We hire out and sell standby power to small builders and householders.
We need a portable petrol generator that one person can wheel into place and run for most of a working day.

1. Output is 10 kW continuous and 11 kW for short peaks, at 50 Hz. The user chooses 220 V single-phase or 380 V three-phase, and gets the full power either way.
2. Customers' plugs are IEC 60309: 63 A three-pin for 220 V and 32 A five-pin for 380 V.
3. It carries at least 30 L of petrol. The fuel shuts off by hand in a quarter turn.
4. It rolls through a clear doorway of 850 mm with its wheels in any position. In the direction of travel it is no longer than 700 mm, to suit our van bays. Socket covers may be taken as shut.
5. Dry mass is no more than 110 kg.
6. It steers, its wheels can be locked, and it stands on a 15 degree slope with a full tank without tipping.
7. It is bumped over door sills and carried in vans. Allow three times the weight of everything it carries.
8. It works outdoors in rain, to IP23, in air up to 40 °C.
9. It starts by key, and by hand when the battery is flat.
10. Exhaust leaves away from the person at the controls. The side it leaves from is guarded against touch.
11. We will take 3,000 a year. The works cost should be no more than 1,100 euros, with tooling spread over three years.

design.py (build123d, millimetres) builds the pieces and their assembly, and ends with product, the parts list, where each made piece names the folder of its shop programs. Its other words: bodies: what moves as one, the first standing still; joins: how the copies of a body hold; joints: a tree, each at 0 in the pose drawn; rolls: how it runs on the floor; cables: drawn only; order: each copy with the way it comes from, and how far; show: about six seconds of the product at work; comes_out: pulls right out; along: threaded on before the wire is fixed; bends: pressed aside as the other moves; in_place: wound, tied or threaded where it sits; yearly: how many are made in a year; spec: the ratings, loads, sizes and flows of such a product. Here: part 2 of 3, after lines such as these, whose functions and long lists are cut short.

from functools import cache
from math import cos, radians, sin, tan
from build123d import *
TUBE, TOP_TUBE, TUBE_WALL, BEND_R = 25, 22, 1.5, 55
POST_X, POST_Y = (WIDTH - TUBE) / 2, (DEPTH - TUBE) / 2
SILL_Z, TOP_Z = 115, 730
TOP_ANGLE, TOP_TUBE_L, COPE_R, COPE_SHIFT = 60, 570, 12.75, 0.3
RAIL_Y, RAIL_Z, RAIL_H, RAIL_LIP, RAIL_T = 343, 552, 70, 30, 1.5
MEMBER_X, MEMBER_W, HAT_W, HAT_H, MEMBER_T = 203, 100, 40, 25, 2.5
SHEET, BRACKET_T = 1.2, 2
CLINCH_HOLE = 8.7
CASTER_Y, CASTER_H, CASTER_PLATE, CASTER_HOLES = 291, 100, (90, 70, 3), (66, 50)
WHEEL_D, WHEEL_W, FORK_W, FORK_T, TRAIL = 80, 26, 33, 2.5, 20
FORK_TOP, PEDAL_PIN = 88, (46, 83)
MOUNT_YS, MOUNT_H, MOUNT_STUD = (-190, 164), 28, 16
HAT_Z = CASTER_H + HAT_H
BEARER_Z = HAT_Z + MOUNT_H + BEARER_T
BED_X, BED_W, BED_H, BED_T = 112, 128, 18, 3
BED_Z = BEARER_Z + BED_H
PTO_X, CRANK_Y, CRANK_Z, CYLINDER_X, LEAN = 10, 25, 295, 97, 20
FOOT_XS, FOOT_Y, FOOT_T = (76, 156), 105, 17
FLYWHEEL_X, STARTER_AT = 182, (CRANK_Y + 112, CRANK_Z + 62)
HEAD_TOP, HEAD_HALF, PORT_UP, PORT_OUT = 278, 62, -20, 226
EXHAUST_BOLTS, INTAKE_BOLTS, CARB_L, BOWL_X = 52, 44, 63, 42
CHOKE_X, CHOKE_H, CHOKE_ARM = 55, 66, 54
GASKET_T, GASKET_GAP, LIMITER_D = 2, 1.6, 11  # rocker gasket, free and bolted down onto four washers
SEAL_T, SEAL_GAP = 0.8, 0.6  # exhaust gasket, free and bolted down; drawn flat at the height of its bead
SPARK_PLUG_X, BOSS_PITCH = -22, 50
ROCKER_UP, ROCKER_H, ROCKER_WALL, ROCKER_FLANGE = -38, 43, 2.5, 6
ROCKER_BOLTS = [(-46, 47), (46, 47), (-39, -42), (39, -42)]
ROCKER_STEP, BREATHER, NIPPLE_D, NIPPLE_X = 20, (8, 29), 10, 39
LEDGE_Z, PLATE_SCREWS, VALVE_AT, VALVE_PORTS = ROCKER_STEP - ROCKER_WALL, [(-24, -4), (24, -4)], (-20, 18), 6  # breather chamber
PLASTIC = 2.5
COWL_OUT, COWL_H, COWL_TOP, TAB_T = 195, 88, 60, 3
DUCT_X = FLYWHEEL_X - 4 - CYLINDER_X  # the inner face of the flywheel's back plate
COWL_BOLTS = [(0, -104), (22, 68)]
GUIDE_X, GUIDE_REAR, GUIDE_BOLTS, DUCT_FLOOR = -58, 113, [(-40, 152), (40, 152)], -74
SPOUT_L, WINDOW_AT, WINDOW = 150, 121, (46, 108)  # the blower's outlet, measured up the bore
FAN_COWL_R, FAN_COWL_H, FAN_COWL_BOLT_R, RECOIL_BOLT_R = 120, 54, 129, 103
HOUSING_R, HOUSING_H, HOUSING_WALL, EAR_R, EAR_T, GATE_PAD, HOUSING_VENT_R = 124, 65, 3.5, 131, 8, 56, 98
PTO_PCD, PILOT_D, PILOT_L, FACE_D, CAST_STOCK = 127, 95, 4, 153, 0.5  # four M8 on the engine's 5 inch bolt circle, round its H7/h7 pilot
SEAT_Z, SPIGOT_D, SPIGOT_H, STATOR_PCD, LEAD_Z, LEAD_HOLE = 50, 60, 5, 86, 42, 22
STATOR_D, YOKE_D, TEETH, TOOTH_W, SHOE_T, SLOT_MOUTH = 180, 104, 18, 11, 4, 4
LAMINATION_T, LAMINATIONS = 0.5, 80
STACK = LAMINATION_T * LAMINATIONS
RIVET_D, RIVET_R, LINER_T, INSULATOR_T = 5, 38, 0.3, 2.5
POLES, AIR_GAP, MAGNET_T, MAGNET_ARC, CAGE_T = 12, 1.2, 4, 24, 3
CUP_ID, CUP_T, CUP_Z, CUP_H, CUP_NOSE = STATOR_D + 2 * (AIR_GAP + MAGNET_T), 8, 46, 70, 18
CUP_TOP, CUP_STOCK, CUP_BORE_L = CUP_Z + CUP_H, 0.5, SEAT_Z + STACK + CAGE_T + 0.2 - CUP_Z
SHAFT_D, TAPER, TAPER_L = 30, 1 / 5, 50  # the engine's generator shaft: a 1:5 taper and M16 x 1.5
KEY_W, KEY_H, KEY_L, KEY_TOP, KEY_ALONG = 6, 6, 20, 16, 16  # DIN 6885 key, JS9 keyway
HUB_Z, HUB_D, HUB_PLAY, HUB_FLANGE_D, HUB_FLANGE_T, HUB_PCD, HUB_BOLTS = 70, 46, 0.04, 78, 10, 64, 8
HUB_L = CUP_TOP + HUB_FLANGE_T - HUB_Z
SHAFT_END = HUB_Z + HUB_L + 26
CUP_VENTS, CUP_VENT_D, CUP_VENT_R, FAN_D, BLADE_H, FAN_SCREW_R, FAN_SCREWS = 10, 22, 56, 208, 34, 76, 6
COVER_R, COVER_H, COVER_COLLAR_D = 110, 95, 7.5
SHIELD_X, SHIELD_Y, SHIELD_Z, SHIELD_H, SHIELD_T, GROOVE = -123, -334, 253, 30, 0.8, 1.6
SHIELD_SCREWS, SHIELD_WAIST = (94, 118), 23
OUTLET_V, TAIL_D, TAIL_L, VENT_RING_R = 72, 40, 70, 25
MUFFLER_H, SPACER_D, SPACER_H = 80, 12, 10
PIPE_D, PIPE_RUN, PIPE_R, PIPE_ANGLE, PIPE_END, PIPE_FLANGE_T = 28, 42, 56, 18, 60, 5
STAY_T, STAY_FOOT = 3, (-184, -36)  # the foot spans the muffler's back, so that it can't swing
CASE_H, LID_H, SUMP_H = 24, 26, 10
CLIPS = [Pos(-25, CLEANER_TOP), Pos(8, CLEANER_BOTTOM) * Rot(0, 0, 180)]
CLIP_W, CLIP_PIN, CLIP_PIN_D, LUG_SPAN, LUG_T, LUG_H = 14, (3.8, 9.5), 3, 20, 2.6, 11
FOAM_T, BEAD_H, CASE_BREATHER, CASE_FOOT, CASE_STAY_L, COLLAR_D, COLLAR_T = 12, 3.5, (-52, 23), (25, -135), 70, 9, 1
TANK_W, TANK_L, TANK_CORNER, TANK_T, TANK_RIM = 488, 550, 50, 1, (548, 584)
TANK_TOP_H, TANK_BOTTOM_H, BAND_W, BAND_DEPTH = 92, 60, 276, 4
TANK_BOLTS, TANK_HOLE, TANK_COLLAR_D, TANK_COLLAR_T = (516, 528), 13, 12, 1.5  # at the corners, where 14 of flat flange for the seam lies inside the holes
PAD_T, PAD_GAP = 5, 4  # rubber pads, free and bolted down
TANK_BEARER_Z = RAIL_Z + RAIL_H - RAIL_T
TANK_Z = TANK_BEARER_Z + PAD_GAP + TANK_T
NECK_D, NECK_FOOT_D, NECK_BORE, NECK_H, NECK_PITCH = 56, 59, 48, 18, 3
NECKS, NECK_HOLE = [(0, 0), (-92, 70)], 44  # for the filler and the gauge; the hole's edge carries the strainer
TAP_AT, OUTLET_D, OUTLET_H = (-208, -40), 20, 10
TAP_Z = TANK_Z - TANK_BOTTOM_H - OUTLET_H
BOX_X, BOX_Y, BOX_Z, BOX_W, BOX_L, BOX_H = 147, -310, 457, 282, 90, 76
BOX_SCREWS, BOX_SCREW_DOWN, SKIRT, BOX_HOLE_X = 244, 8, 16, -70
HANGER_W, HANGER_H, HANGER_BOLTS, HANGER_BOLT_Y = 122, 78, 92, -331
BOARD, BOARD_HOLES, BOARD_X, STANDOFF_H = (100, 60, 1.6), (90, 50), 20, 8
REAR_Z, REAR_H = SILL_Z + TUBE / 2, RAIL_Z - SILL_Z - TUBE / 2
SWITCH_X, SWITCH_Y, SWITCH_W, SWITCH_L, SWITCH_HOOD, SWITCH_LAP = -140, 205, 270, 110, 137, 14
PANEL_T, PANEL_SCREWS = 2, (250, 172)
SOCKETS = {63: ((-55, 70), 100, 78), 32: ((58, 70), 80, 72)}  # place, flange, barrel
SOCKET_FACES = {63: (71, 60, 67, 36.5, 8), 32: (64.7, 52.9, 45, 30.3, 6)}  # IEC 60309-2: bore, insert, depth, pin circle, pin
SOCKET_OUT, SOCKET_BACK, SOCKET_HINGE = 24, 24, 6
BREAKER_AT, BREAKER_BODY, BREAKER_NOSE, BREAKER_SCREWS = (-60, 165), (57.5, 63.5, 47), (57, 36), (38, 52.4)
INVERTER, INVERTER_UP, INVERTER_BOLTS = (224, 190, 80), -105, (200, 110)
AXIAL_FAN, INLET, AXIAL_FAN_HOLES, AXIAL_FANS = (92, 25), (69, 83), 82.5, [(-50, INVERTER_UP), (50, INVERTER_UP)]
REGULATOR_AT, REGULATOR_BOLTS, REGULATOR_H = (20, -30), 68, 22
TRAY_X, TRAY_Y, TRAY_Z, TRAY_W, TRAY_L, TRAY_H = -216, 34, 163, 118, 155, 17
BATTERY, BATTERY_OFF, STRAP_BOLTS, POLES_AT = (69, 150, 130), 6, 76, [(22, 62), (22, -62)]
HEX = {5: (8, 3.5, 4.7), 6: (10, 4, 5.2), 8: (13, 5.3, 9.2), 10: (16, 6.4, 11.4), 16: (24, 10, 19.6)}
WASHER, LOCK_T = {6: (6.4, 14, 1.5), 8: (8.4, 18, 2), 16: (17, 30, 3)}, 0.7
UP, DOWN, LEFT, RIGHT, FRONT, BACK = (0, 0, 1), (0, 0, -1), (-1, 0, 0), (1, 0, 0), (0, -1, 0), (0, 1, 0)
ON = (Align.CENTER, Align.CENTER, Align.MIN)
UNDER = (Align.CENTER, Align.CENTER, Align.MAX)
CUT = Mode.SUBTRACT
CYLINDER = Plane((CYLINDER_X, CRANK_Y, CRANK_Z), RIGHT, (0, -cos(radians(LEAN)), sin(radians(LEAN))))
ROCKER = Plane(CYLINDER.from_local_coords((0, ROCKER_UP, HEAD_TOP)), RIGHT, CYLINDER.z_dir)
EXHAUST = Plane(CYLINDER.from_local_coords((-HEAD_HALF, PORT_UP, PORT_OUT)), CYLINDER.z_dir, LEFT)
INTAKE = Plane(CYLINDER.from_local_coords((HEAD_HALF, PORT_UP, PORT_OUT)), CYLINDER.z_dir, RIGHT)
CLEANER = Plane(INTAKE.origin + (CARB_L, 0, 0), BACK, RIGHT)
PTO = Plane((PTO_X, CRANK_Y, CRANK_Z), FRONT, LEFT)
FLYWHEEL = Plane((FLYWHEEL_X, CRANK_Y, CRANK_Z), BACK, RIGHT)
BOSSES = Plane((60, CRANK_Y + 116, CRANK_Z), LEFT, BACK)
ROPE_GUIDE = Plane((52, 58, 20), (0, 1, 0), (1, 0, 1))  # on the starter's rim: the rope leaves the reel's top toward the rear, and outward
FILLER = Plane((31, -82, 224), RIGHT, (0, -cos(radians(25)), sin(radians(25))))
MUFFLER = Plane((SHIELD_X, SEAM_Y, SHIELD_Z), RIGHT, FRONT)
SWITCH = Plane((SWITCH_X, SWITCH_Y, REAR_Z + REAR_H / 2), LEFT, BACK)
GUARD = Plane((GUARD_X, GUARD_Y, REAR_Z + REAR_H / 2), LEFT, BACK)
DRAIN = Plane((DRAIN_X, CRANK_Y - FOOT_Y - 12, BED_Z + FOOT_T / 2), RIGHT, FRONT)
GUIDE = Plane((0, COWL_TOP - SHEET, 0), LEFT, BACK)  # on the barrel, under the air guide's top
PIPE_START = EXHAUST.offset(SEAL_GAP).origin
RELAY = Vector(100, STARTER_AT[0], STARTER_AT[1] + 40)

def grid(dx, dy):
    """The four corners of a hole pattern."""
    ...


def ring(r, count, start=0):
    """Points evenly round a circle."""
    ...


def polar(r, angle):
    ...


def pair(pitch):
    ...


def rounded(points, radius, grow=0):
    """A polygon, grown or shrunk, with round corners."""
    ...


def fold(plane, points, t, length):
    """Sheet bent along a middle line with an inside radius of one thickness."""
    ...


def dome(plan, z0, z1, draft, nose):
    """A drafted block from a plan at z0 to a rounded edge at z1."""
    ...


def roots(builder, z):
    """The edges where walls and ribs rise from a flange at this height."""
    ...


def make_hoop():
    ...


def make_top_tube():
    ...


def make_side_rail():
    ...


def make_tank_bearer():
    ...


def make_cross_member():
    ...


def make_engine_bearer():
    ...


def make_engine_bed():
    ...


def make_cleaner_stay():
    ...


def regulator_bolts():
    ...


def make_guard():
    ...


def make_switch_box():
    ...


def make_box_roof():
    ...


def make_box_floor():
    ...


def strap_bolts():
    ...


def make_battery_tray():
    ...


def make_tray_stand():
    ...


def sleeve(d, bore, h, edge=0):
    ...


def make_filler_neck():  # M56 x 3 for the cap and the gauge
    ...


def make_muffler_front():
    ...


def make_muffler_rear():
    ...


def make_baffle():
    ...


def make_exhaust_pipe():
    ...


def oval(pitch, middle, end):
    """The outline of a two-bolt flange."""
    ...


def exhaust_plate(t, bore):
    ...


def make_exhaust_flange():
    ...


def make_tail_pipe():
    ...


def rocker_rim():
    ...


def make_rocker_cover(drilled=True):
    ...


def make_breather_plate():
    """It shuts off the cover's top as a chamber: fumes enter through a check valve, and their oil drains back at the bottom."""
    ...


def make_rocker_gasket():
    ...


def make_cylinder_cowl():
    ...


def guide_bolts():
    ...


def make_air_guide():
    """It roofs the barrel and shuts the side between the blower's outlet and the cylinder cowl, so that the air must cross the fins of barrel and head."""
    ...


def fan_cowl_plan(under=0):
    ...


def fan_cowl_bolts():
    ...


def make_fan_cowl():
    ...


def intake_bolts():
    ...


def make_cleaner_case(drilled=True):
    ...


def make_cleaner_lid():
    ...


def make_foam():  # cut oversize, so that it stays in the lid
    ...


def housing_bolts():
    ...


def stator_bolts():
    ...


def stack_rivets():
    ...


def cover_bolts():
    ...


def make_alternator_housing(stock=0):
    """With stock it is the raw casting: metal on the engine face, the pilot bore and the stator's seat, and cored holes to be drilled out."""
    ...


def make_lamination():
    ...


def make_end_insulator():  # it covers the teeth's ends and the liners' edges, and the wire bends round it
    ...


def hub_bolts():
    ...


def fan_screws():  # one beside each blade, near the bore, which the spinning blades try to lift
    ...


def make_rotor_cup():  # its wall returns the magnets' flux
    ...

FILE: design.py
def make_magnet_cage():  # it lies on the bore's shoulder, and spaces the magnets while they are bonded
    r = CUP_ID / 2 - 0.2 - CAGE_T / 2
    with BuildPart() as p:
        add(sleeve(2 * r + CAGE_T, 2 * r - CAGE_T, CAGE_T))
        with BuildSketch(Plane.XY.offset(CAGE_T)):
            with PolarLocations(r - 0.06, POLES, 180 / POLES - MAGNET_ARC / 2):
                Rectangle(CAGE_T - 0.4, (r - CAGE_T / 2) * radians(360 / POLES - MAGNET_ARC) - 0.2)
        extrude(amount=25, taper=0.6)
    return p.part

def taper(length):
    return Solid.make_cone(SHAFT_D / 2, (SHAFT_D - TAPER * length) / 2, length)


def make_rotor_hub():  # the nut, at 120 Nm, draws it onto the taper, which then carries 280 Nm
    with BuildPart() as p:
        Cylinder((HUB_D - HUB_PLAY) / 2, HUB_L, align=ON)
        with Locations((0, 0, HUB_L)):
            Cylinder(HUB_FLANGE_D / 2, HUB_FLANGE_T, align=UNDER)
        add(taper(HUB_L), mode=CUT)
        Box(KEY_TOP + 0.3, KEY_W, HUB_L, align=(Align.MIN, Align.CENTER, Align.MIN), mode=CUT)
        with Locations(*hub_bolts()):
            Hole(3)
    return p.part


def make_fan():  # its rim runs 2 from the cover's wall, so that warm air can't return round the cup
    with BuildPart() as p:
        add(sleeve(FAN_D, 2 * CUP_VENT_R + CUP_VENT_D + 4, PLASTIC))
        with BuildSketch(Plane.XY.offset(PLASTIC)):
            with PolarLocations(83, 12, 15):
                Rectangle(25, 2.3)
        extrude(amount=BLADE_H, taper=0.6)
        fillet(roots(p, PLASTIC), 0.8)
        with Locations(*fan_screws()):
            Hole(2.25)
    return p.part


@cache
def cover_form(under):
    with BuildSketch() as plan:
        Circle(COVER_R - under)
    return dome(plan.sketch, 0, COVER_H - under, 1.5, 8 - under)


def make_alternator_cover():
    with BuildPart() as p:
        add(cover_form(0))
        with BuildSketch():
            Circle(HOUSING_R)
            with PolarLocations(EAR_R - 8, 4, 45):
                SlotOverall(32, 16)
        extrude(amount=TAB_T)
        with BuildSketch(Plane.XY.offset(TAB_T)):
            with PolarLocations(COVER_R - 1, 12):
                Rectangle(10, 2.6)
        extrude(amount=48, taper=0.6)
        fillet(roots(p, TAB_T), 1)
        add(cover_form(PLASTIC), mode=CUT)
        with BuildSketch(Plane.XY.offset(COVER_H)):  # warm air leaves above the battery
            with PolarLocations(87, 19, 0, 190):
                SlotOverall(24, 8)
        extrude(amount=-PLASTIC, mode=CUT)
        with BuildSketch(Plane.XY.offset(COVER_H)):  # and, round the fan's rim, downward
            with PolarLocations(COVER_R - 1, 18, 185, 180):
                Rectangle(12, 8.5)
        extrude(amount=CUP_TOP + 2 * PLASTIC - HOUSING_H - COVER_H, taper=1, mode=CUT)
        with Locations(*cover_bolts()):
            Hole(COVER_COLLAR_D / 2 + 0.25, 5)
    return p.part


def make_control_board():
    with BuildPart() as p:
        Box(*BOARD, align=ON)
        with Locations(*grid(*BOARD_HOLES)):
            Hole(1.6)
    return p.part


# ---------------------------------------------------------------- bought units, by their outsides

def sink(d, depth, plane, places=((0, 0),)):
    """Blind holes from a plane, as solids to cut away."""
    return [p * Solid.make_cylinder(d / 2, depth) for p in on(plane, places, -depth)]


def crankcase():
    """With its feet, ribbed sump wall, oil filler, lifting eye, starter motor, relay and two tapped bosses."""
    sump, base = BED_Z + 8 - CRANK_Z, BED_Z + FOOT_T
    with BuildPart() as ribs:
        with GridLocations(15, 1, 7, 1):
            Box(2.5, 6, 48)
        with Locations(*[(0, 0, z) for z in range(-16, 25, 10)]):
            Box(94, 8, 2.5)
        with Locations((-62, 0, 2), (-55, 0, 2), (62, 0, 8)):
            Box(5, 6, 58)
        with Locations((-14, 0, -18), (14, 0, -18)):
            Box(4, 10, 20)
    with BuildPart() as feet:
        with BuildSketch(Plane.XY.offset(BED_Z)):
            with Locations((sum(FOOT_XS) / 2, CRANK_Y)):
                RectangleRounded(104, 2 * FOOT_Y + 24, 5)
            with Locations(*foot_bolts()):
                Circle(5.25, mode=CUT)
        extrude(amount=FOOT_T)
    with BuildPart() as back_plate:
        with BuildSketch(FLYWHEEL):
            add(fan_cowl_plan())
            with Locations(*fan_cowl_bolts()):
                Circle(12)
            with Locations(polar(WINDOW_AT, 180 - LEAN)):  # the cooling air passes here, under the air guide, to barrel and head
                Rectangle(*WINDOW, rotation=-LEAN, mode=CUT)
        extrude(amount=-4)
        with Locations(FLYWHEEL), Locations(*fan_cowl_bolts()):
            Cylinder(7, 17, align=UNDER)
    with BuildPart() as p:
        with BuildSketch(FLYWHEEL.offset(-4)):
            add(rounded([(-88, sump), (88, sump), (108, 10), (70, 100), (-88, 100)], 14))
        extrude(amount=PTO_X + 12 - FLYWHEEL_X)
        with Locations(PTO):
            Cylinder(PTO_PCD / 2 + 11, 10, align=UNDER)
            Cylinder(PILOT_D / 2 - 0.015, PILOT_L - 1, align=ON)
        with Locations(FILLER):
            Cylinder(13, 34, align=UNDER)
        with Locations((7, -70, 400)):  # lug over the alternator
            Box(58, 18, 24)
        with Locations((27, -64, 380)):
            Box(16, 16, 50)
        with Locations(Plane((FLYWHEEL_X - 4, *STARTER_AT), z_dir=LEFT)):
            Cylinder(32, 120, align=ON)
        with Locations(BOSSES), Locations(*pair(BOSS_PITCH)):
            Cylinder(8, 18, align=UNDER)
        with Locations(RELAY + (20, 0, -2)):
            Box(40, 30, 20)
        with BuildSketch(Plane((150, CRANK_Y - 20, CRANK_Z + 122), RIGHT, FRONT)):
            SlotOverall(84, 50, rotation=90)
            with Locations((0, 18)):
                Circle(12, mode=CUT)
        extrude(amount=5)
        add([back_plate.part, feet.part, Pos(112, CRANK_Y - 88, base + 30) * ribs.part])
        add([*sink(SHAFT_D + 0.1, 180, PTO.offset(3)), *sink(8, 20, PTO, housing_bolts()), *sink(6, 14, FLYWHEEL, fan_cowl_bolts()), *sink(18, 20, FILLER),
             *sink(6, 12, BOSSES, pair(BOSS_PITCH)), *sink(10, 14, DRAIN)], mode=CUT)
    return p.part


def cylinder():
    """The finned barrel and head, with their ports and the spark plug's cap; z runs up the bore."""
    ports = [CYLINDER.location.inverse() * port.location for port in (EXHAUST, INTAKE, ROCKER)]
    exhaust, intake, top = map(Plane, ports)
    with BuildPart() as barrel:
        with Locations((0, -6, 60)):
            Cylinder(53, COWL_OUT - 60, align=ON)
        with BuildSketch(*[Plane.XY.offset(z) for z in range(112, 190, 11)]):
            with Locations((0, -11)):
                RectangleRounded(120, 134, 20)
        extrude(amount=3)
        with BuildSketch(Plane.YZ.offset(DUCT_X)):  # the pushrod tunnel is the air duct's floor, and its lip meets the cowl
            Polygon((DUCT_FLOOR, 55), (DUCT_FLOOR, COWL_OUT), (-100, COWL_OUT), (-100, COWL_OUT - 3), (-82, COWL_OUT - 3), (-82, 55), align=None)
        extrude(amount=-133)
        with Locations((DUCT_X, -82, 55)):
            Box(4, 26, SPOUT_L - 58, align=Align.MIN)
        with Locations((COWL_BOLTS[1][0], 52, COWL_OUT)):
            Box(10, 30, 16, align=UNDER)
        with Locations(GUIDE), Locations(*guide_bolts()):
            Cylinder(6, 38, align=UNDER)
        with Locations(*[(*point, COWL_OUT) for point in COWL_BOLTS]):
            Cylinder(8, 18, align=UNDER)
        add([*sink(6, 14, Plane.XY.offset(COWL_OUT), COWL_BOLTS), *sink(6, 14, GUIDE, guide_bolts())], mode=CUT)
    with BuildPart() as head:
        with Locations((0, -27, COWL_OUT)):
            Box(92, 104, 62, align=ON)
        for k in range(5):
            with BuildSketch(Plane.XY.offset(201 + 11 * k)):
                with Locations((0, -88)):
                    RectangleRounded(116, 139 - 4 * k, 22, align=(Align.CENTER, Align.MIN))
            extrude(amount=3)
        with Locations(Plane((SPARK_PLUG_X, 25, PORT_OUT), z_dir=BACK)):  # the cap stands 18 proud of the cowl
            Cylinder(17, 30, align=ON, mode=CUT)
            Cylinder(10, 42, align=ON)
        extrude([exhaust * oval(EXHAUST_BOLTS, 19, 9).face(), intake * oval(INTAKE_BOLTS, 19, 8).face()], -22)
        extrude(top * rocker_rim().face(), 22, dir=DOWN)
        add([*sink(6, 16, top, ROCKER_BOLTS), *sink(8, 18, exhaust, pair(EXHAUST_BOLTS)), *sink(25, 40, exhaust),
             *sink(6, 18, intake, pair(INTAKE_BOLTS)), *sink(26, 40, intake)], mode=CUT)
        add(barrel.part)
    return head.part


def make_engine():
    with BuildPart() as p:
        add([crankcase(), CYLINDER * cylinder()])
    return p.part


def foot_bolts():
    return [(x, CRANK_Y + y) for y in (-FOOT_Y, FOOT_Y) for x in FOOT_XS]


def make_crankshaft():
    """With its flywheel, cooling vanes and starter cup."""
    back = PTO_X - FLYWHEEL_X - 2
    with BuildPart() as p:
        with Locations((0, 0, back)):
            Cylinder(SHAFT_D / 2, HUB_Z - back, align=ON)
            Cylinder(105, 22, align=UNDER)
            Cylinder(32, 60, align=UNDER)
            with Locations((0, 0, -22)), PolarLocations(73, 18):
                Box(44, 3, 25, align=UNDER)
        with Locations((0, 0, 3.2)):
            Cylinder(19, 4, align=ON)
        with Locations((0, 0, HUB_Z)):
            add(taper(TAPER_L))
        Cylinder(8, SHAFT_END, align=ON)
        with Locations((KEY_TOP - KEY_H, 0, HUB_Z + KEY_ALONG)):
            add(make_key(), mode=CUT)
    return p.part


def make_key():
    with BuildPart() as p:
        with BuildSketch(Plane.YZ):
            SlotOverall(KEY_L, KEY_W, rotation=90)
        extrude(amount=KEY_H)
    return p.part


def make_winding():
    """Eighteen coils of 41 turns, six in series a phase, in star: 470 V, 13 A at 360 Hz."""
    root, tip = YOKE_D / 2 + 2, STATOR_D / 2 - SHOE_T - 3
    with BuildPart() as coil:
        for r in (root, tip):
            with BuildSketch(Plane.YZ.offset(r)):
                RectangleRounded(2 * r * tan(radians(180 / TEETH)) - 1.5, STACK + 22, 3)
        loft()
        Box(STATOR_D, TOOTH_W + 2 * LINER_T, STACK + 2 * INSULATOR_T, mode=CUT)
    with BuildPart() as p:
        with PolarLocations(0, TEETH):
            add(coil.part)
        with Locations((0, 0, -STACK / 2 - 14)):
            add(sleeve(2 * root + 22, 2 * root + 10, 5))
    return p.part

def make_slot_liner():
    with BuildPart() as p:
        with BuildSketch():
            for inset, mode in ((0, Mode.ADD), (LINER_T, CUT)):
                with BuildSketch(mode=mode):
                    Polygon((0, 0), polar(STATOR_D, -180 / TEETH), polar(STATOR_D, 180 / TEETH), align=None)
                    Circle(STATOR_D / 2 - SHOE_T - inset, mode=Mode.INTERSECT)
                    Circle(YOKE_D / 2 + inset, mode=CUT)
                    with PolarLocations(0, 2, -180 / TEETH, 720 / TEETH):
                        Rectangle(2 * STATOR_D, TOOTH_W + 2 * inset, mode=CUT)
            with Locations((STATOR_D / 2, 0)):
                Rectangle(4 * SHOE_T, SLOT_MOUTH, mode=CUT)
        extrude(amount=STACK)
    return p.part


def make_magnet():
    with BuildPart() as p:
        with BuildSketch(Plane.XZ):
            with Locations((STATOR_D / 2 + AIR_GAP, 0)):
                Rectangle(MAGNET_T - 0.04, STACK, align=Align.MIN)
        revolve(revolution_arc=MAGNET_ARC)
    return p.part


def make_recoil_starter():
    with BuildPart() as p:
        Cylinder(RECOIL_BOLT_R + 8, 2, align=ON)
        Cone(80, 74, 34, align=ON)
        Cone(77, 71, 31, align=ON, mode=CUT)
        with Locations((0, 0, 16)), PolarLocations(76, 30, 6):  # the cooling air enters round the rim and in the face, 11000 mm2 in all
            Box(14, 9.5, 24, mode=CUT)
        with BuildSketch(Plane.XY.offset(34)):
            with PolarLocations(52, 20):
                SlotOverall(34, 7)
        extrude(amount=-3, mode=CUT)
        with Locations(ROPE_GUIDE):
            Cylinder(9, 16, align=ON)
            Hole(4.1, 16)
        with Locations(*ring(RECOIL_BOLT_R, 3)):
            Hole(2.75)
    return p.part


def make_recoil_handle():
    with BuildPart() as p:
        Cone(6, 8, 12, align=ON)
        Cylinder(4, 7, align=UNDER)
        with BuildSketch(Plane.XY.offset(10)):
            SlotOverall(80, 18)
        extrude(amount=13)
    return p.part


def make_carburettor():
    """With insulator, float bowl, throttle stepper and shut-off solenoid; z runs along its bore."""
    with BuildPart() as p:
        with BuildSketch():
            add(oval(INTAKE_BOLTS, 18, 7).rotate(Axis.Z, -LEAN))
        extrude(amount=27)
        with BuildSketch(Plane.XY.offset(CARB_L)):
            add(oval(INTAKE_BOLTS, 18, 7).rotate(Axis.Z, -LEAN))
        extrude(amount=-6)
        Cylinder(17, CARB_L, align=ON)
        with BuildSketch(Plane.XY.offset(BOWL_X)):
            Polygon((0, 0), (0, -77), (7.5, -77), (7.5, -61), (15, -61), (15, -58), (11, -58), (11, -55), (16, -55), (16, -44), (19, -42),
                    (19, -27), (20.5, -27), (20.5, -22), (13, -20), (13, 0), align=None)
        revolve(axis=Axis((0, 0, BOWL_X), BACK))
        with Locations(Plane((0, 0, BOWL_X), z_dir=LEFT)):  # capped gas inlet
            Cylinder(14, 36, align=ON)
            Cylinder(8, 44, align=ON)
        with Locations(Plane((0, 0, BOWL_X), z_dir=FRONT)):
            Cylinder(5, 85, align=ON)
        with Locations(Plane((-8, -51, BOWL_X - 14), z_dir=LEFT)):  # bowl drain screw
            Cylinder(4.5, 18)
        with Locations(Plane((0, 0, 33), z_dir=BACK)):  # stepper
            Cylinder(12, 36, align=ON)
        with Locations(Plane((0, 0, CHOKE_X), z_dir=BACK)):
            Cylinder(6, 24, align=ON)
        with Locations(Plane((0, -24, BOWL_X), z_dir=RIGHT)):  # fuel inlet
            Cylinder(3, 34, align=ON)
        with Locations(Plane((0, 24, CHOKE_X), z_dir=BACK)):
            Cylinder(2.55, 8, align=UNDER, mode=CUT)
        Hole(13, 70)
        with Locations(*intake_bolts()):
            Hole(3.3, 70)
    return p.part


def make_choke_lever():
    with BuildPart() as p:
        with BuildLine(Plane.XZ):
            FilletPolyline((0, 16), (0, CHOKE_H), (CHOKE_ARM, CHOKE_H), radius=5)
        with BuildSketch(Plane.XY.offset(16)):
            Circle(2.5)
        sweep()
    return p.part


def make_cap(d, h, bore, depth):
    with BuildPart() as p:
        Cylinder(d / 2, h, align=ON)
        fillet(p.edges().sort_by(Axis.Z)[-1], d / 8)
        Cylinder(bore / 2, depth, align=ON, mode=CUT)
    return p.part


def make_solenoid_plug():
    with BuildPart() as p:
        Cylinder(10, 15, align=ON)
        Cone(9, 3, 36, align=ON)
        Cylinder(5, 8, align=ON, mode=CUT)
    return p.part


def make_cleaner_clip():
    """It swings on its eye and snaps over the lid's ridge, drawn 0.4 into the lid; its end is a lead-in and a finger tab."""
    t, (y, z), face = 0.8, CLIP_PIN, CASE_H + LID_H
    with BuildPart() as p:
        add(fold(Plane.YZ, [(y + 2, z), (8.7, 20), (8.7, 28), (4, face + 2.9), (-5, face + 2.9), (-8.4, face - 0.5), (-17.4, face + 8.5)], t, CLIP_W))
        with Locations(Plane.YZ), Locations(CLIP_PIN):
            Cylinder(CLIP_PIN_D / 2 + 0.1 + t, CLIP_W)
            Hole(CLIP_PIN_D / 2 + 0.1)
    return p.part


def make_breather_valve():
    with BuildPart() as p:
        Cone(10, 3, 1.5, align=ON)
        Cylinder(2, SHEET, align=UNDER)
        with Locations((0, 0, -SHEET)):
            Cone(1.5, 2.6, 4, align=UNDER)
    return p.part


def make_breather_nipple():
    with BuildPart() as p:
        Cylinder(NIPPLE_D / 2 + 0.025, 22, align=ON)
        with Locations((0, 0, 22)):
            Cone(NIPPLE_D / 2 + 0.6, NIPPLE_D / 2 + 0.1, 3, align=UNDER)
        Hole(NIPPLE_D / 2 - 1)
    return p.part


def make_drain_plug():
    with BuildPart() as p:
        Cylinder(7.5, 2, align=ON)
        add(hexagon(6, 8))
        Cylinder(5, 12, align=UNDER)
    return p.part


def make_collar(d, bore, length, flange, t):  # it carries a bolt's load past plastic or rubber
    with BuildPart() as p:
        Cylinder(d / 2, length, align=UNDER)
        Cylinder(flange / 2, t, align=ON)
        Hole(bore / 2)
    return p.part


def make_oil_plug():
    with BuildPart() as p:
        Cylinder(11.5, 5, align=ON)
        Cylinder(9, 14, align=UNDER)
        with BuildSketch(Plane.XY.offset(5)):
            SlotOverall(22, 5, rotation=35)
        extrude(amount=10, taper=4)
    return p.part


def make_fuel_cap():
    with BuildPart() as p:
        Cylinder(36, 17, align=ON)
        fillet(p.edges().sort_by(Axis.Z)[-1], 3)
        with PolarLocations(40, 10):
            Cylinder(7, 17, align=ON, mode=CUT)
        Cylinder(NECK_D / 2, 11, align=ON, mode=CUT)
        Hole(0.75)
    return p.part


def make_filler_strainer():
    with BuildPart() as p:
        Cone(18, NECK_HOLE / 2 - 0.4, 70, align=UNDER)
        Cylinder(NECK_BORE / 2 - 0.4, 6, align=ON)
        with Locations((0, 0, 6)):
            Cone(16.5, NECK_HOLE / 2 - 1.6, 74, align=UNDER, mode=CUT)
        with Locations((0, 0, -43)), PolarLocations(20, 4):
            Box(16, 20, 44, mode=CUT)
    return p.part


def make_fuel_gauge():
    """Its float rides up a twisted strip, which turns the hand under the window."""
    with BuildPart() as p:
        Cylinder(34, 15, align=ON)
        fillet(p.edges().sort_by(Axis.Z)[-1], 3)
        Cylinder(24, 17, align=ON)
        Cylinder(NECK_D / 2, 11, align=ON, mode=CUT)
        with Locations((0, 0, 11)):
            Box(10, 4, 158, align=UNDER)
        with Locations((0, 0, -125)):
            Cylinder(16, 26)
    return p.part


def make_fuel_tap():
    with BuildPart() as p:
        Cylinder(5, 9, align=ON)
        with BuildSketch():
            RegularPolygon(8.5, 6, major_radius=False)
        extrude(amount=-8)
        Cylinder(6, 30, align=UNDER)
        with Locations((0, 0, -30)):
            Cone(7, 9, 14, align=UNDER)
        with Locations(Plane((0, 0, -22), z_dir=RIGHT)):
            Cylinder(10, 22)
            Cylinder(3.2, 26, align=ON)
            Cylinder(2, 26, align=ON, mode=CUT)
            Cylinder(6.05, 15, align=(Align.CENTER, Align.CENTER, Align.MIN), mode=CUT, rotation=(180, 0, 0))
            Cylinder(6.05, 6, align=ON, mode=CUT)
        with Locations((0, 0, 9)):
            Cylinder(2, 31, align=UNDER, mode=CUT)
    return p.part


def make_tap_lever():
    """Its plug has an elbow passage from the top to the hose spigot."""
    with BuildPart() as p:
        with Locations(Plane((6, 0, 0), z_dir=LEFT)):
            Cylinder(6, 19, align=ON)
        with Locations((-17, 0, 0)):
            Box(10, 5, 24)
        with Locations((0, 0, -2)):
            Cylinder(2, 9, align=ON, mode=CUT)
        with Locations(Plane.YZ):
            Cylinder(2, 6, align=ON, mode=CUT)
    return p.part


def make_mount():
    with BuildPart() as p:
        with BuildSketch():
            RectangleRounded(42, 42, 4)
        extrude(amount=9)
        with BuildSketch():
            RectangleRounded(36, 36, 5)
        extrude(amount=MOUNT_H)
        with BuildSketch(Plane.XY.offset(MOUNT_H)):
            RectangleRounded(40, 40, 4)
        extrude(amount=-4)
        with Locations((0, 0, MOUNT_H / 2)):
            Cylinder(4, MOUNT_H + 2 * MOUNT_STUD)
    return p.part


def caster_plate():
    with BuildPart() as p:
        with BuildSketch(Plane.XY.offset(CASTER_H)):
            RectangleRounded(*CASTER_PLATE[:2], 8)
            with Locations(*grid(*CASTER_HOLES)):
                Circle(4.5, mode=CUT)
        extrude(amount=-CASTER_PLATE[2])
    return p.part


def fork(side, x):
    """Two legs of that outline, with the axle bolt and its nut."""
    with BuildPart() as p:
        with BuildSketch(Plane.XZ.offset(FORK_W / 2)):
            add(side)
        extrude(amount=-FORK_T)
        with BuildSketch(Plane.XZ.offset(FORK_W / 2)):
            with Locations((x, WHEEL_D / 2)):
                RegularPolygon(6.5, 6, major_radius=False)
        extrude(amount=5)
        mirror(about=Plane.XZ)
        with Locations(Plane((x, 0, WHEEL_D / 2), z_dir=FRONT)):
            Cylinder(4, FORK_W + 14)
    return p.part


def make_fixed_caster():
    with BuildSketch() as side:
        with Locations((0, WHEEL_D / 2 + 8)):
            Circle(19.5)
            Rectangle(39, CASTER_H - WHEEL_D / 2 - 9, align=(Align.CENTER, Align.MIN))
        with Locations((0, FORK_TOP)):  # ears for the brake pedal's pin, low enough for a spanner on the plate's bolts
            Rectangle(PEDAL_PIN[0] - TRAIL + 9, 12, align=Align.MAX)
    with BuildPart() as p:
        add(caster_plate())
        add(fork(side.sketch, 0))
        with Locations(Plane((TRAIL - PEDAL_PIN[0], 0, PEDAL_PIN[1]), z_dir=FRONT)):
            Cylinder(3, FORK_W + 3)
    return p.part


def make_swivel_plate():
    with BuildPart() as p:
        add(caster_plate())
        with Locations((0, 0, FORK_TOP)):
            Cone(22, 26, CASTER_H - CASTER_PLATE[2] - FORK_TOP, align=ON)
            Cylinder(6, 5, align=UNDER)
        with Locations((0, 0, FORK_TOP - 5)):
            Cylinder(9, 2, align=UNDER)
    return p.part


def make_swivel_fork():
    side = rounded([(-32, FORK_TOP), (TRAIL - 4, 29), (TRAIL + 11, 31), (TRAIL + 7, 76), (57, 76), (57, FORK_TOP)], 5)
    with BuildPart() as p:
        add(fork(side, TRAIL))
        with Locations((0, 0, FORK_TOP - 4.9)):
            Cylinder(25, 4.8, align=ON)
        with Locations(Plane((28, 0, PEDAL_PIN[1] + 1), z_dir=FRONT)):
            Cylinder(3.5, FORK_W + 3)
        with Locations(Plane((PEDAL_PIN[0], 0, PEDAL_PIN[1]), z_dir=FRONT)):
            Cylinder(3, FORK_W + 3)
        with Locations((0, 0, FORK_TOP)):
            Hole(6.1, 10)
    return p.part


def make_brake_pedal():
    with BuildPart() as p:
        add(fold(Plane.XZ, [(-1, -9.9), (4, 0), (16, 2), (26, 10), (40, 10)], 2, FORK_W - 2 * FORK_T - 1))
        with Locations(Plane.XZ):
            Cylinder(5.5, FORK_W - 2 * FORK_T - 1)
            Hole(3.05)
    return p.part


def make_wheel():
    with BuildPart() as p:
        Cylinder(WHEEL_D / 2, WHEEL_W)
        fillet(p.edges().filter_by(GeomType.CIRCLE), 5)
        with Locations((0, 0, WHEEL_W / 2 - 3), (0, 0, -WHEEL_W / 2)):
            add(sleeve(56, 24, 3), mode=CUT)
        Cylinder(9, FORK_W - 2 * FORK_T - 0.4)
        Hole(4.05)
    return p.part


def make_battery():
    with BuildPart() as p:
        Box(*BATTERY, align=ON)
        fillet(p.edges(), 3)
        with Locations(*[(*pole, BATTERY[2]) for pole in POLES_AT]):
            Box(12, 12, 10, align=ON)
    return p.part


def make_terminal_boot():
    with BuildPart() as p:
        Box(20, 22, 14, align=ON)
        fillet(p.edges().group_by(Axis.Z)[-1], 3)
        Box(11.8, 11.8, 10, align=ON, mode=CUT)
        Hole(3.6)
    return p.part


def make_charge_regulator():
    with BuildPart() as p:
        with BuildSketch():
            SlotOverall(REGULATOR_BOLTS + 16, 16)
        extrude(amount=4)
        Box(50, 44, 14, align=ON)
        with GridLocations(8, 1, 7, 1):
            Box(2, 44, REGULATOR_H, align=ON)
        with Locations(*pair(REGULATOR_BOLTS)):
            Hole(3.3)
    return p.part


def make_inverter():
    """A potted tray under fins, with a terminal strip on top."""
    w, h, d = INVERTER
    with BuildPart() as p:
        Box(w, h, 36, align=ON)
        with GridLocations(8, 1, 28, 1):
            Box(2, h, d, align=ON)
        with Locations((0, h / 2 + 5, 26)):
            Box(160, 10, 20)
        with Locations(*grid(*INVERTER_BOLTS)):
            Cylinder(3, 14, align=ON, mode=CUT)
    return p.part


def make_axial_fan():
    side, depth = AXIAL_FAN
    with BuildPart() as p:
        with BuildSketch():
            RectangleRounded(side, side, 5)
            Circle(side / 2 - 2, mode=CUT)
            Circle(18)
            with Locations(*grid(AXIAL_FAN_HOLES, AXIAL_FAN_HOLES)):
                Circle(1.9, mode=CUT)
        extrude(amount=-depth)
        with Locations((0, 0, 1 - depth)), PolarLocations(31, 4, 45):
            Box(30, 4, 2)
        with Locations((0, 0, -11)), PolarLocations(29, 7):
            Box(26, 16, 1.5, rotation=(40, 0, 0))
    return p.part


def make_rain_cover():  # its slats fall outward
    with BuildPart() as p:
        with BuildSketch():
            RectangleRounded(AXIAL_FAN[0], AXIAL_FAN[0], 5)
            with Locations(*grid(AXIAL_FAN_HOLES, AXIAL_FAN_HOLES)):
                Circle(2.65, mode=CUT)
        extrude(amount=2)
        Box(INLET[0] + 3, INLET[1] + 3, 15, align=ON)
        Box(*INLET, 15, align=ON, mode=CUT)
        with Locations((0, 0, 8.5)), GridLocations(1, 10, 1, 8):
            Box(INLET[0] + 1, 1.2, 16, rotation=(45, 0, 0))
    return p.part


def socket_hinge(amps):
    return 0, SOCKETS[amps][2] / 2 + SOCKET_HINGE, SOCKET_OUT


def make_socket_lid(amps):  # a spring in its hinge shuts it
    r = SOCKETS[amps][2] / 2
    with BuildPart() as p:
        with BuildSketch(Plane.XY.offset(SOCKET_OUT)):
            Circle(r)
            Rectangle(20, 2 * (r + SOCKET_HINGE))
        extrude(amount=4)
        with Locations(Plane(socket_hinge(amps), z_dir=RIGHT)):
            Cylinder(4.2, 20)
            Hole(1.6, 12)
    return p.part


def make_socket(amps, pins):
    """An IEC 60309 panel socket."""
    (_, flange, barrel), (bore, insert, depth, circle, pin) = SOCKETS[amps], SOCKET_FACES[amps]
    with BuildPart() as p:
        with BuildSketch():
            RectangleRounded(flange, flange, 7)
            with Locations(*grid(flange - 20, flange - 20)):
                Circle(2.4, mode=CUT)
        extrude(amount=4)
        with Locations((0, 0, SOCKET_OUT)):
            Cylinder(barrel / 2, depth + SOCKET_BACK, align=UNDER)
        with Locations(socket_hinge(amps)), Locations(*pair(25)):
            Box(4, 12, 10, align=(Align.CENTER, Align.MAX, Align.MAX))
            Cylinder(4, 4, rotation=(0, 90, 0))
        with Locations(socket_hinge(amps)):
            Cylinder(1.5, 25, rotation=(0, 90, 0))
        with BuildSketch(Plane.XY.offset(SOCKET_OUT)):
            Circle(bore / 2)
            with Locations((0, -bore / 2)):  # keyway
                Rectangle(7, 5)
            Circle(insert / 2, mode=CUT)
            with PolarLocations(circle / 2, pins, 270):
                Circle(pin / 2)
            with Locations((0, -circle / 2)):  # the earth pin is thicker
                Circle(pin / 2 + 1)
        extrude(amount=-depth, mode=CUT)
    return p.part


def make_breaker():  # it mounts from behind, on four M3 inserts
    with BuildPart() as p:
        with Locations((0, 0, -PANEL_T)):
            Box(*BREAKER_BODY, align=UNDER)
            with Locations(*grid(*BREAKER_SCREWS)):
                Cylinder(1.5, 6, align=UNDER, mode=CUT)
        Box(*BREAKER_NOSE, 2 * PANEL_T)
        with Locations((0, 0, PANEL_T)):
            Box(49, 24, 12, align=UNDER, mode=CUT)
        with Locations(Plane((0, 0, -3), z_dir=RIGHT)):
            Cylinder(2, 52)
    return p.part


def make_breaker_toggle():
    with BuildPart() as p:
        Box(48, 6, 18, align=ON)
        with Locations(Plane.YZ):
            Cylinder(6, 48)
            Hole(2.05)
    return p.part


def make_panel_device(bezel, behind):
    """A switch or meter for a 22 mm panel hole."""
    with BuildPart() as p:
        Cylinder(bezel / 2, 6, align=ON)
        Cylinder(11, 12, align=UNDER)
        Cylinder(10, behind, align=UNDER)
        with Locations((0, 0, 6)):
            Cylinder(4.05, 12, align=UNDER, mode=CUT)
    return p.part


def make_selector_block():  # its contacts latch onto the head from behind
    with BuildPart() as p:
        Box(45, 45, 60, align=UNDER)
        Cylinder(10, 8, align=UNDER, mode=CUT)
    return p.part


def make_switch_grip(width):
    with BuildPart() as p:
        Cylinder(4, 12, align=UNDER)
        with BuildSketch():
            SlotOverall(width, 8, rotation=90)
        extrude(amount=18, taper=5)
    return p.part


def make_grommet(hole, wall):
    with BuildPart() as p:
        Cylinder(hole / 2 + 1.5, wall + 4)
        with Locations((0, 0, -wall / 2)):
            add(sleeve(hole + 10, hole, wall), mode=CUT)
        Hole(hole / 2 - 4)
    return p.part


def make_cable_tie(d):  # drawn tight behind a grommet, it takes the pull
    with BuildPart() as p:
        add(sleeve(d + 2.6, d, 4.8))
        with Locations((0, -d / 2 - 3.5, 0)):
            Box(8, 6, 4.8, align=ON)
    return p.part


def make_fuse_holder():
    with BuildPart() as p:
        Box(16, 18, 2, align=ON)
        Hole(3.2)
        with Locations((0, -21)):
            Box(30, 26, 14, align=ON)
    return p.part


def make_earth_lug():
    with BuildPart() as p:
        add(sleeve(9, 5.3, 1).translate((0, 0, -0.5)))
        with Locations(Plane((3.5, 0, 0), z_dir=RIGHT)):
            Cone(1.5, 3.2, 16, align=ON)
    return p.part


def hexagon(d, h):
    with BuildPart() as p:
        with BuildSketch():
            RegularPolygon(HEX[d][0] / 2, 6, major_radius=False)
        extrude(amount=h)
    return p.part


@cache
def make_bolt(d, length):
    with BuildPart() as p:
        add(hexagon(d, HEX[d][1]))
        Cylinder(d / 2, length, align=UNDER)
    return p.part


@cache
def make_nut(d):
    with BuildPart() as p:
        add(hexagon(d, HEX[d][2]))
        Hole(d / 2)
    return p.part


@cache
def make_screw(d, length, head, height):
    with BuildPart() as p:
        Cylinder(head / 2, height, align=ON)
        fillet(p.edges().sort_by(Axis.Z)[-1], height / 2)
        Cylinder(d / 2, length, align=UNDER)
        with Locations((0, 0, height)), PolarLocations(0, 2, 0, 180):
            Box(d, d / 5, height, mode=CUT)
    return p.part


def make_rivet(d, grip):
    with BuildPart() as p:
        with BuildSketch(Plane.XZ):
            with BuildLine():
                Polyline((0, 0.6 * d), (0, -grip / 2), (d / 2, -grip / 2), (d / 2, 0), (0.875 * d, 0))
                TangentArc((0, 0.6 * d), (0.875 * d, 0), tangent=(1, 0))
            make_face()
        revolve()
        mirror(about=Plane.XY.offset(-grip / 2))
    return p.part


def make_washer(d):
    bore, outside, t = WASHER[d]
    return sleeve(outside, bore, t)


@cache
def make_clinch_nut():
    with BuildPart() as p:
        Cylinder(5.5, 4, align=ON)
        Cylinder(CLINCH_HOLE / 2, 0.9, align=UNDER)
        Hole(3)
    return p.part


def on(plane, points=((0, 0),), z=0, flip=False):
    """Places at points of a plane, z above it, upright or upside down."""
    return [plane.location * Pos(x, y, z) * Rot(180 * flip, 0, 0) for x, y in points]


def at(plane, point=(0, 0), z=0, flip=False):
    return on(plane, [point], z, flip)[0]


FLOOR = Plane.XY
HALF_TURN = Rot(0, 0, 180)
ROLL = Rot(90, 0, 0)
BOX = Plane((BOX_X, BOX_Y + BOX_L / 2, BOX_Z))
TRAY = Plane((TRAY_X, TRAY_Y, TRAY_Z))
CARB = CLEANER.offset(-CARB_L)
CASTERS = grid(2 * MEMBER_X, 2 * CASTER_Y)
FIXED, SWIVELS = CASTERS[:2], CASTERS[2:]
CASTER_BOLTS = [(x + dx, y + dy) for x, y in CASTERS for dx, dy in grid(*CASTER_HOLES)]
MOUNTS = [(x, y) for x in (-MEMBER_X, MEMBER_X) for y in MOUNT_YS]
HANGER_HOLES = [(BOX_X + x, HANGER_BOLT_Y) for x, _ in pair(HANGER_BOLTS)]
BOARD_POSTS = [(BOARD_X + x, y) for x, y in grid(*BOARD_HOLES)]
SHIELD_SEAT = MUFFLER_H + SPACER_H + SHIELD_T
NECK_Z = TANK_Z + TANK_TOP_H - BAND_DEPTH
CHOKE = INTAKE.origin + (CHOKE_X, 0, 0)
TAP = Vector(*TAP_AT, TAP_Z - 22)
HANDLE = Plane(at(FLYWHEEL, z=FAN_COWL_H) * at(ROPE_GUIDE, z=16))
EARTH_LUG = Vector(-263, -60, 253)
FUEL_INLET = INTAKE.origin + (BOWL_X, 24, -24)
FUSE, ENGINE_EARTH = (Plane(place) for place in on(BOSSES, pair(BOSS_PITCH)))
NIPPLE = Plane(ROCKER.from_local_coords((NIPPLE_X, BREATHER[0], GASKET_GAP + BREATHER[1])), z_dir=RIGHT)
CASE_SPIGOT = Plane(CLEANER.from_local_coords((*CASE_BREATHER, 0)), z_dir=LEFT)
LEDGE = ROCKER.offset(GASKET_GAP + LEDGE_Z)
CLIP_PLACES = [CLEANER.location * clip for clip in CLIPS]

GUIDE_SEAT = Plane(CYLINDER.location * GUIDE.location)
CASE_SEAT = CLEANER.from_local_coords((*CASE_FOOT, -SUMP_H))

if __name__ == "__main__":
    hoop, top_tube, rail, member, tank_bearer = make_hoop(), make_top_tube(), make_side_rail(), make_cross_member(), make_tank_bearer()
    bearer, mount, wheel, lamination, magnet = make_engine_bearer(), make_mount(), make_wheel(), make_lamination(), make_magnet()
    fixed, swivel, swivel_fork, pedal = make_fixed_caster(), make_swivel_plate(), make_swivel_fork(), make_brake_pedal()
    spacer, clip, washer, pad = sleeve(SPACER_D, 6, SPACER_H), make_cleaner_clip(), make_washer(6), sleeve(20, TANK_COLLAR_D, PAD_T)
    sheet_screw, standoff, ring_nut = make_screw(4.2, 9.5, 8, 3.1), sleeve(4.2, 3, STANDOFF_H), sleeve(28, 22, 5)
    collar, tank_collar = make_collar(COLLAR_D, 6.4, PLASTIC, 14, COLLAR_T), make_collar(TANK_COLLAR_D, 7.5, PAD_GAP + 2 * TANK_T, 18, TANK_COLLAR_T)
    lock_washer, limiter, hose_clip, axial_fan = sleeve(11, 6.4, LOCK_T), sleeve(LIMITER_D, 6.4, GASKET_GAP), sleeve(11.6, 10, 6), make_axial_fan()
    cowl_collar, cover_collar = make_collar(COLLAR_D, 6.4, TAB_T, 14, COLLAR_T), make_collar(COVER_COLLAR_D, 5.3, TAB_T, 11, COLLAR_T)
    liner, insulator, neck, rain_cover, breather_clip = make_slot_liner(), make_end_insulator(), make_filler_neck(), make_rain_cover(), sleeve(15.6, 14, 6)
    stack_rivet, clip_rivet = make_rivet(RIVET_D, STACK), make_rivet(CLIP_PIN_D, LUG_SPAN)
    cowl_bolts = [*on(CYLINDER, COWL_BOLTS, COWL_OUT + TAB_T), *on(FLYWHEEL, fan_cowl_bolts(), TAB_T)]
    case_bolts = [*on(CLEANER, intake_bolts(), PLASTIC), at(CLEANER, CASE_FOOT, PLASTIC - SUMP_H)]
    top_y, top_z = polar(BEND_R - COPE_SHIFT, TOP_ANGLE)
    top_place = Pos(0, BEND_R - POST_Y - top_y, TOP_Z - BEND_R + top_z) * Rot(-TOP_ANGLE, 0, 0)
    rail_place = Plane((0, -RAIL_Y, RAIL_Z + RAIL_H / 2), LEFT, BACK).location
    box_sides = [Plane(BOX.origin + (0, y * (BOX_L / 2 + SHEET + 0.1), BOX_H - BOX_SCREW_DOWN), RIGHT, (0, y, 0)) for y in (-1, 1)]
    assembly = Compound(children=[
        *[turn * Pos(0, -POST_Y, SILL_Z) * hoop for turn in (Rot(), HALF_TURN)],  # Hoop
        *[turn * top_place * top_tube for turn in (Rot(), HALF_TURN)],  # Top tube
        *[turn * rail_place * rail for turn in (Rot(), HALF_TURN)],  # Side rail
        *[turn * Pos(TANK_BOLTS[0] / 2, 0, TANK_BEARER_Z) * tank_bearer for turn in (Rot(), HALF_TURN)],  # Tank bearer
        *[p * member for p in on(FLOOR, pair(2 * MEMBER_X), CASTER_H)],  # Cross member
        GUARD * make_guard(),  # Guard-1
        SWITCH * make_switch_box(),  # Switch box-1
        Plane((SWITCH_X, SWITCH_Y, RAIL_Z), LEFT, DOWN) * make_box_roof(),  # Box roof-1
        Pos(SWITCH_X, SWITCH_Y, REAR_Z) * make_box_floor(),  # Box floor-1
        Pos(-MEMBER_X, TRAY_Y, TRAY_Z) * make_tray_stand(),  # Tray stand-1
        TRAY * make_battery_tray(),  # Battery tray-1
        *[p * make_clinch_nut() for p in on(FLOOR, grid(*TANK_BOLTS), TANK_BEARER_Z - BRACKET_T, True)],  # Tank nut
        *[p * make_clinch_nut() for p in on(FLOOR, HANGER_HOLES, RAIL_Z + RAIL_T)],  # Hanger nut
        *[p * make_clinch_nut() for p in on(TRAY, strap_bolts(), 0, True)],  # Tray nut
        *[p * make_clinch_nut() for p in on(GUARD, regulator_bolts(), SHEET)],  # Guard nut

        *[p * fixed for p in on(FLOOR, FIXED)],  # Fixed caster
        *[p * ROLL * wheel for p in on(FLOOR, FIXED, WHEEL_D / 2)],  # Fixed wheel
        *[p * Pos(TRAIL - PEDAL_PIN[0], 0, PEDAL_PIN[1]) * HALF_TURN * pedal for p in on(FLOOR, FIXED)],  # Fixed pedal
        *[p * swivel for p in on(FLOOR, SWIVELS)],  # Swivel plate
        *[p * swivel_fork for p in on(FLOOR, SWIVELS)],  # Swivel fork
        *[p * Pos(TRAIL, 0, WHEEL_D / 2) * ROLL * wheel for p in on(FLOOR, SWIVELS)],  # Swivel wheel
        *[p * Pos(PEDAL_PIN[0], 0, PEDAL_PIN[1]) * pedal for p in on(FLOOR, SWIVELS)],  # Brake pedal
        *[p * make_bolt(8, 20) for p in on(FLOOR, CASTER_BOLTS, CASTER_H - CASTER_PLATE[2], True)],  # Caster bolt
        *[p * make_nut(8) for p in on(FLOOR, CASTER_BOLTS, CASTER_H + MEMBER_T)],  # Caster nut

        *[p * mount for p in on(FLOOR, MOUNTS, HAT_Z)],  # Rubber mount
        *[p * make_nut(8) for p in on(FLOOR, MOUNTS, HAT_Z - MEMBER_T, True)],  # Lower mount nut
        *[p * make_nut(8) for p in on(FLOOR, MOUNTS, BEARER_Z)],  # Upper mount nut
        *[Pos(0, y, BEARER_Z) * bearer for y in MOUNT_YS],  # Engine bearer
        Pos(BED_X, sum(MOUNT_YS) / 2, BED_Z) * make_engine_bed(),  # Engine bed-1
        Pos(CASE_SEAT.X - CASE_STAY_L / 2, CASE_SEAT.Y, BED_Z) * make_cleaner_stay(),  # Cleaner stay-1
        at(CLEANER, CASE_FOOT, -SUMP_H - BED_T, True) * make_clinch_nut(),  # Stay nut-1
        make_engine(),  # Engine-1
        PTO * make_crankshaft(),  # Crankshaft-1
        *[Pos(x, y, BED_Z + FOOT_T + STAY_T * (y < 0)) * make_bolt(10, 40) for x, y in foot_bolts()],  # Foot bolt
        *[p * make_nut(10) for p in on(FLOOR, foot_bolts(), BED_Z - BED_T, True)],  # Foot nut
        FILLER * make_oil_plug(),  # Oil plug-1
        DRAIN * make_drain_plug(),  # Drain plug-1
        FUSE * make_fuse_holder(),  # Fuse holder-1
        at(FUSE, z=2) * make_bolt(6, 10),  # Holder bolt-1
        at(ENGINE_EARTH, z=LOCK_T) * make_bolt(6, 10),  # Earth bolt-1

        PTO * make_alternator_housing(),  # Alternator housing-1
        *[p * make_bolt(8, 20) for p in on(PTO, housing_bolts(), HOUSING_WALL + 0.5)],  # Housing bolt
        *[at(PTO, z=SEAT_Z + k * LAMINATION_T) * lamination for k in range(LAMINATIONS)],  # Lamination
        *[p * stack_rivet for p in on(PTO, stack_rivets(), SEAT_Z + STACK)],  # Stack rivet
        *[at(PTO, z=SEAT_Z) * Rot(0, 0, (k + 0.5) * 360 / TEETH) * liner for k in range(TEETH)],  # Slot liner
        *[p * insulator for p in (at(PTO, z=SEAT_Z, flip=True), at(PTO, z=SEAT_Z + STACK))],  # End insulator
        at(PTO, z=SEAT_Z + STACK / 2) * make_winding(),  # Winding-1
        *[p * make_bolt(6, 55) for p in on(PTO, stator_bolts(), SEAT_Z + STACK)],  # Stator bolt
        at(PTO, (KEY_TOP - KEY_H, 0), HUB_Z + KEY_ALONG) * make_key(),  # Key-1
        at(PTO, z=HUB_Z) * make_rotor_hub(),  # Rotor hub-1
        at(PTO, z=CUP_Z) * make_rotor_cup(),  # Rotor cup-1
        at(PTO, z=SEAT_Z + STACK + CAGE_T, flip=True) * make_magnet_cage(),  # Magnet cage-1
        *[at(PTO, z=SEAT_Z) * Rot(0, 0, k * 360 / POLES) * magnet for k in range(POLES)],  # Magnet
        *[p * make_bolt(6, 16) for p in on(PTO, hub_bolts(), CUP_TOP - CUP_T, True)],  # Hub bolt
        at(PTO, z=HUB_Z + HUB_L) * make_washer(16),  # Rotor washer-1
        at(PTO, z=HUB_Z + HUB_L + WASHER[16][2]) * make_nut(16),  # Rotor nut-1
        at(PTO, z=CUP_TOP) * make_fan(),  # Fan-1
        *[p * make_screw(4, 8, 8, 3.1) for p in on(PTO, fan_screws(), CUP_TOP + PLASTIC)],  # Fan screw
        at(PTO, z=HOUSING_H) * make_alternator_cover(),  # Alternator cover-1
        *[p * cover_collar for p in on(PTO, cover_bolts(), HOUSING_H + TAB_T)],  # Cover collar
        *[p * make_bolt(5, 12) for p in on(PTO, cover_bolts(), HOUSING_H + TAB_T + COLLAR_T)],  # Cover bolt
        at(PTO, (0, HOUSING_R - 2.6), LEAD_Z) * ROLL * make_grommet(LEAD_HOLE, 4.8),  # Stator grommet-1
        at(PTO, (0, HOUSING_R - 7), LEAD_Z) * ROLL * make_cable_tie(13),  # Stator tie-1

        CYLINDER * make_air_guide(),  # Air guide-1
        *[p * make_bolt(6, 12) for p in on(GUIDE_SEAT, guide_bolts(), SHEET)],  # Guide bolt
        at(CYLINDER, z=COWL_OUT) * make_cylinder_cowl(),  # Cylinder cowl-1
        *[p * cowl_collar for p in cowl_bolts],  # Cowl collar
        *[p * Pos(0, 0, COLLAR_T) * make_bolt(6, 16) for p in cowl_bolts[:2]],  # Cowl bolt
        at(ROCKER, z=(GASKET_GAP - GASKET_T) / 2) * make_rocker_gasket(),  # Rocker gasket-1
        *[p * limiter for p in on(ROCKER, ROCKER_BOLTS)],  # Gasket stop
        at(ROCKER, z=GASKET_GAP) * make_rocker_cover(),  # Rocker cover-1
        LEDGE * make_breather_plate(),  # Breather plate-1
        at(LEDGE, VALVE_AT) * make_breather_valve(),  # Breather valve-1
        *[p * make_screw(3.5, 9.5, 7, 2.6) for p in on(LEDGE, PLATE_SCREWS, -SHEET, True)],  # Plate screw
        NIPPLE * make_breather_nipple(),  # Breather nipple-1
        *[p * breather_clip for p in (NIPPLE.offset(12), CASE_SPIGOT.offset(4))],  # Breather clip
        *[p * make_bolt(6, 20) for p in on(ROCKER, ROCKER_BOLTS, GASKET_GAP + ROCKER_FLANGE)],  # Rocker bolt
        FLYWHEEL * make_fan_cowl(),  # Fan cowl-1
        *[p * Pos(0, 0, COLLAR_T) * make_bolt(6, 16) for p in cowl_bolts[2:]],  # Fan cowl bolt
        at(FLYWHEEL, z=FAN_COWL_H) * make_recoil_starter(),  # Recoil starter-1
        HANDLE * make_recoil_handle(),  # Recoil handle-1
        *[p * make_screw(4.8, 16, 9.1, 4) for p in on(FLYWHEEL, ring(RECOIL_BOLT_R, 3), FAN_COWL_H + 2)],  # Recoil screw

        CARB * make_carburettor(),  # Carburettor-1
        Pos(CHOKE) * make_choke_lever(),  # Choke lever-1
        Plane(CHOKE + (CHOKE_ARM - 6, 0, CHOKE_H), z_dir=RIGHT) * make_cap(9, 10, 4.75, 6),  # Choke knob-1
        Plane(INTAKE.origin + (BOWL_X, -36, 0), z_dir=FRONT) * make_cap(22, 11, 15.5, 8),  # Inlet cap-1
        Plane(INTAKE.origin + (BOWL_X, 0, -77), z_dir=DOWN) * make_solenoid_plug(),  # Solenoid plug-1
        CLEANER * make_cleaner_case(),  # Cleaner case-1
        *[p * collar for p in case_bolts],  # Intake collar
        *[p * Pos(0, 0, COLLAR_T) * make_bolt(6, 80) for p in case_bolts[:2]],  # Intake bolt
        case_bolts[2] * Pos(0, 0, COLLAR_T) * make_bolt(6, 12),  # Stay bolt-1
        at(CLEANER, z=CASE_H) * make_foam(),  # Foam-1
        at(CLEANER, z=CASE_H) * make_cleaner_lid(),  # Cleaner lid-1
        *[p * clip for p in CLIP_PLACES],  # Cleaner clip
        *[p * at(Plane.YZ, CLIP_PIN, LUG_SPAN / 2) * clip_rivet for p in CLIP_PLACES],  # Clip rivet

        at(EXHAUST, z=(SEAL_GAP - SEAL_T) / 2) * exhaust_plate(SEAL_T, 25),  # Exhaust gasket-1
        at(EXHAUST, z=SEAL_GAP) * make_exhaust_flange(),  # Exhaust flange-1
        *[p * make_washer(8) for p in on(EXHAUST, pair(EXHAUST_BOLTS), SEAL_GAP + PIPE_FLANGE_T)],  # Exhaust washer
        *[p * make_bolt(8, 20) for p in on(EXHAUST, pair(EXHAUST_BOLTS), SEAL_GAP + PIPE_FLANGE_T + WASHER[8][2])],  # Exhaust bolt
        Pos(PIPE_START) * make_exhaust_pipe(),  # Exhaust pipe-1
        at(MUFFLER, z=-SHEET) * make_muffler_rear(),  # Muffler rear-1
        MUFFLER * make_baffle(),  # Baffle-1
        MUFFLER * make_muffler_front(),  # Muffler front-1
        at(MUFFLER, (0, OUTLET_V), SHIELD_SEAT + 1 - TAIL_L) * make_tail_pipe(),  # Tail pipe-1
        *[p * spacer for p in on(MUFFLER, grid(*SHIELD_SCREWS), MUFFLER_H)],  # Weld nut
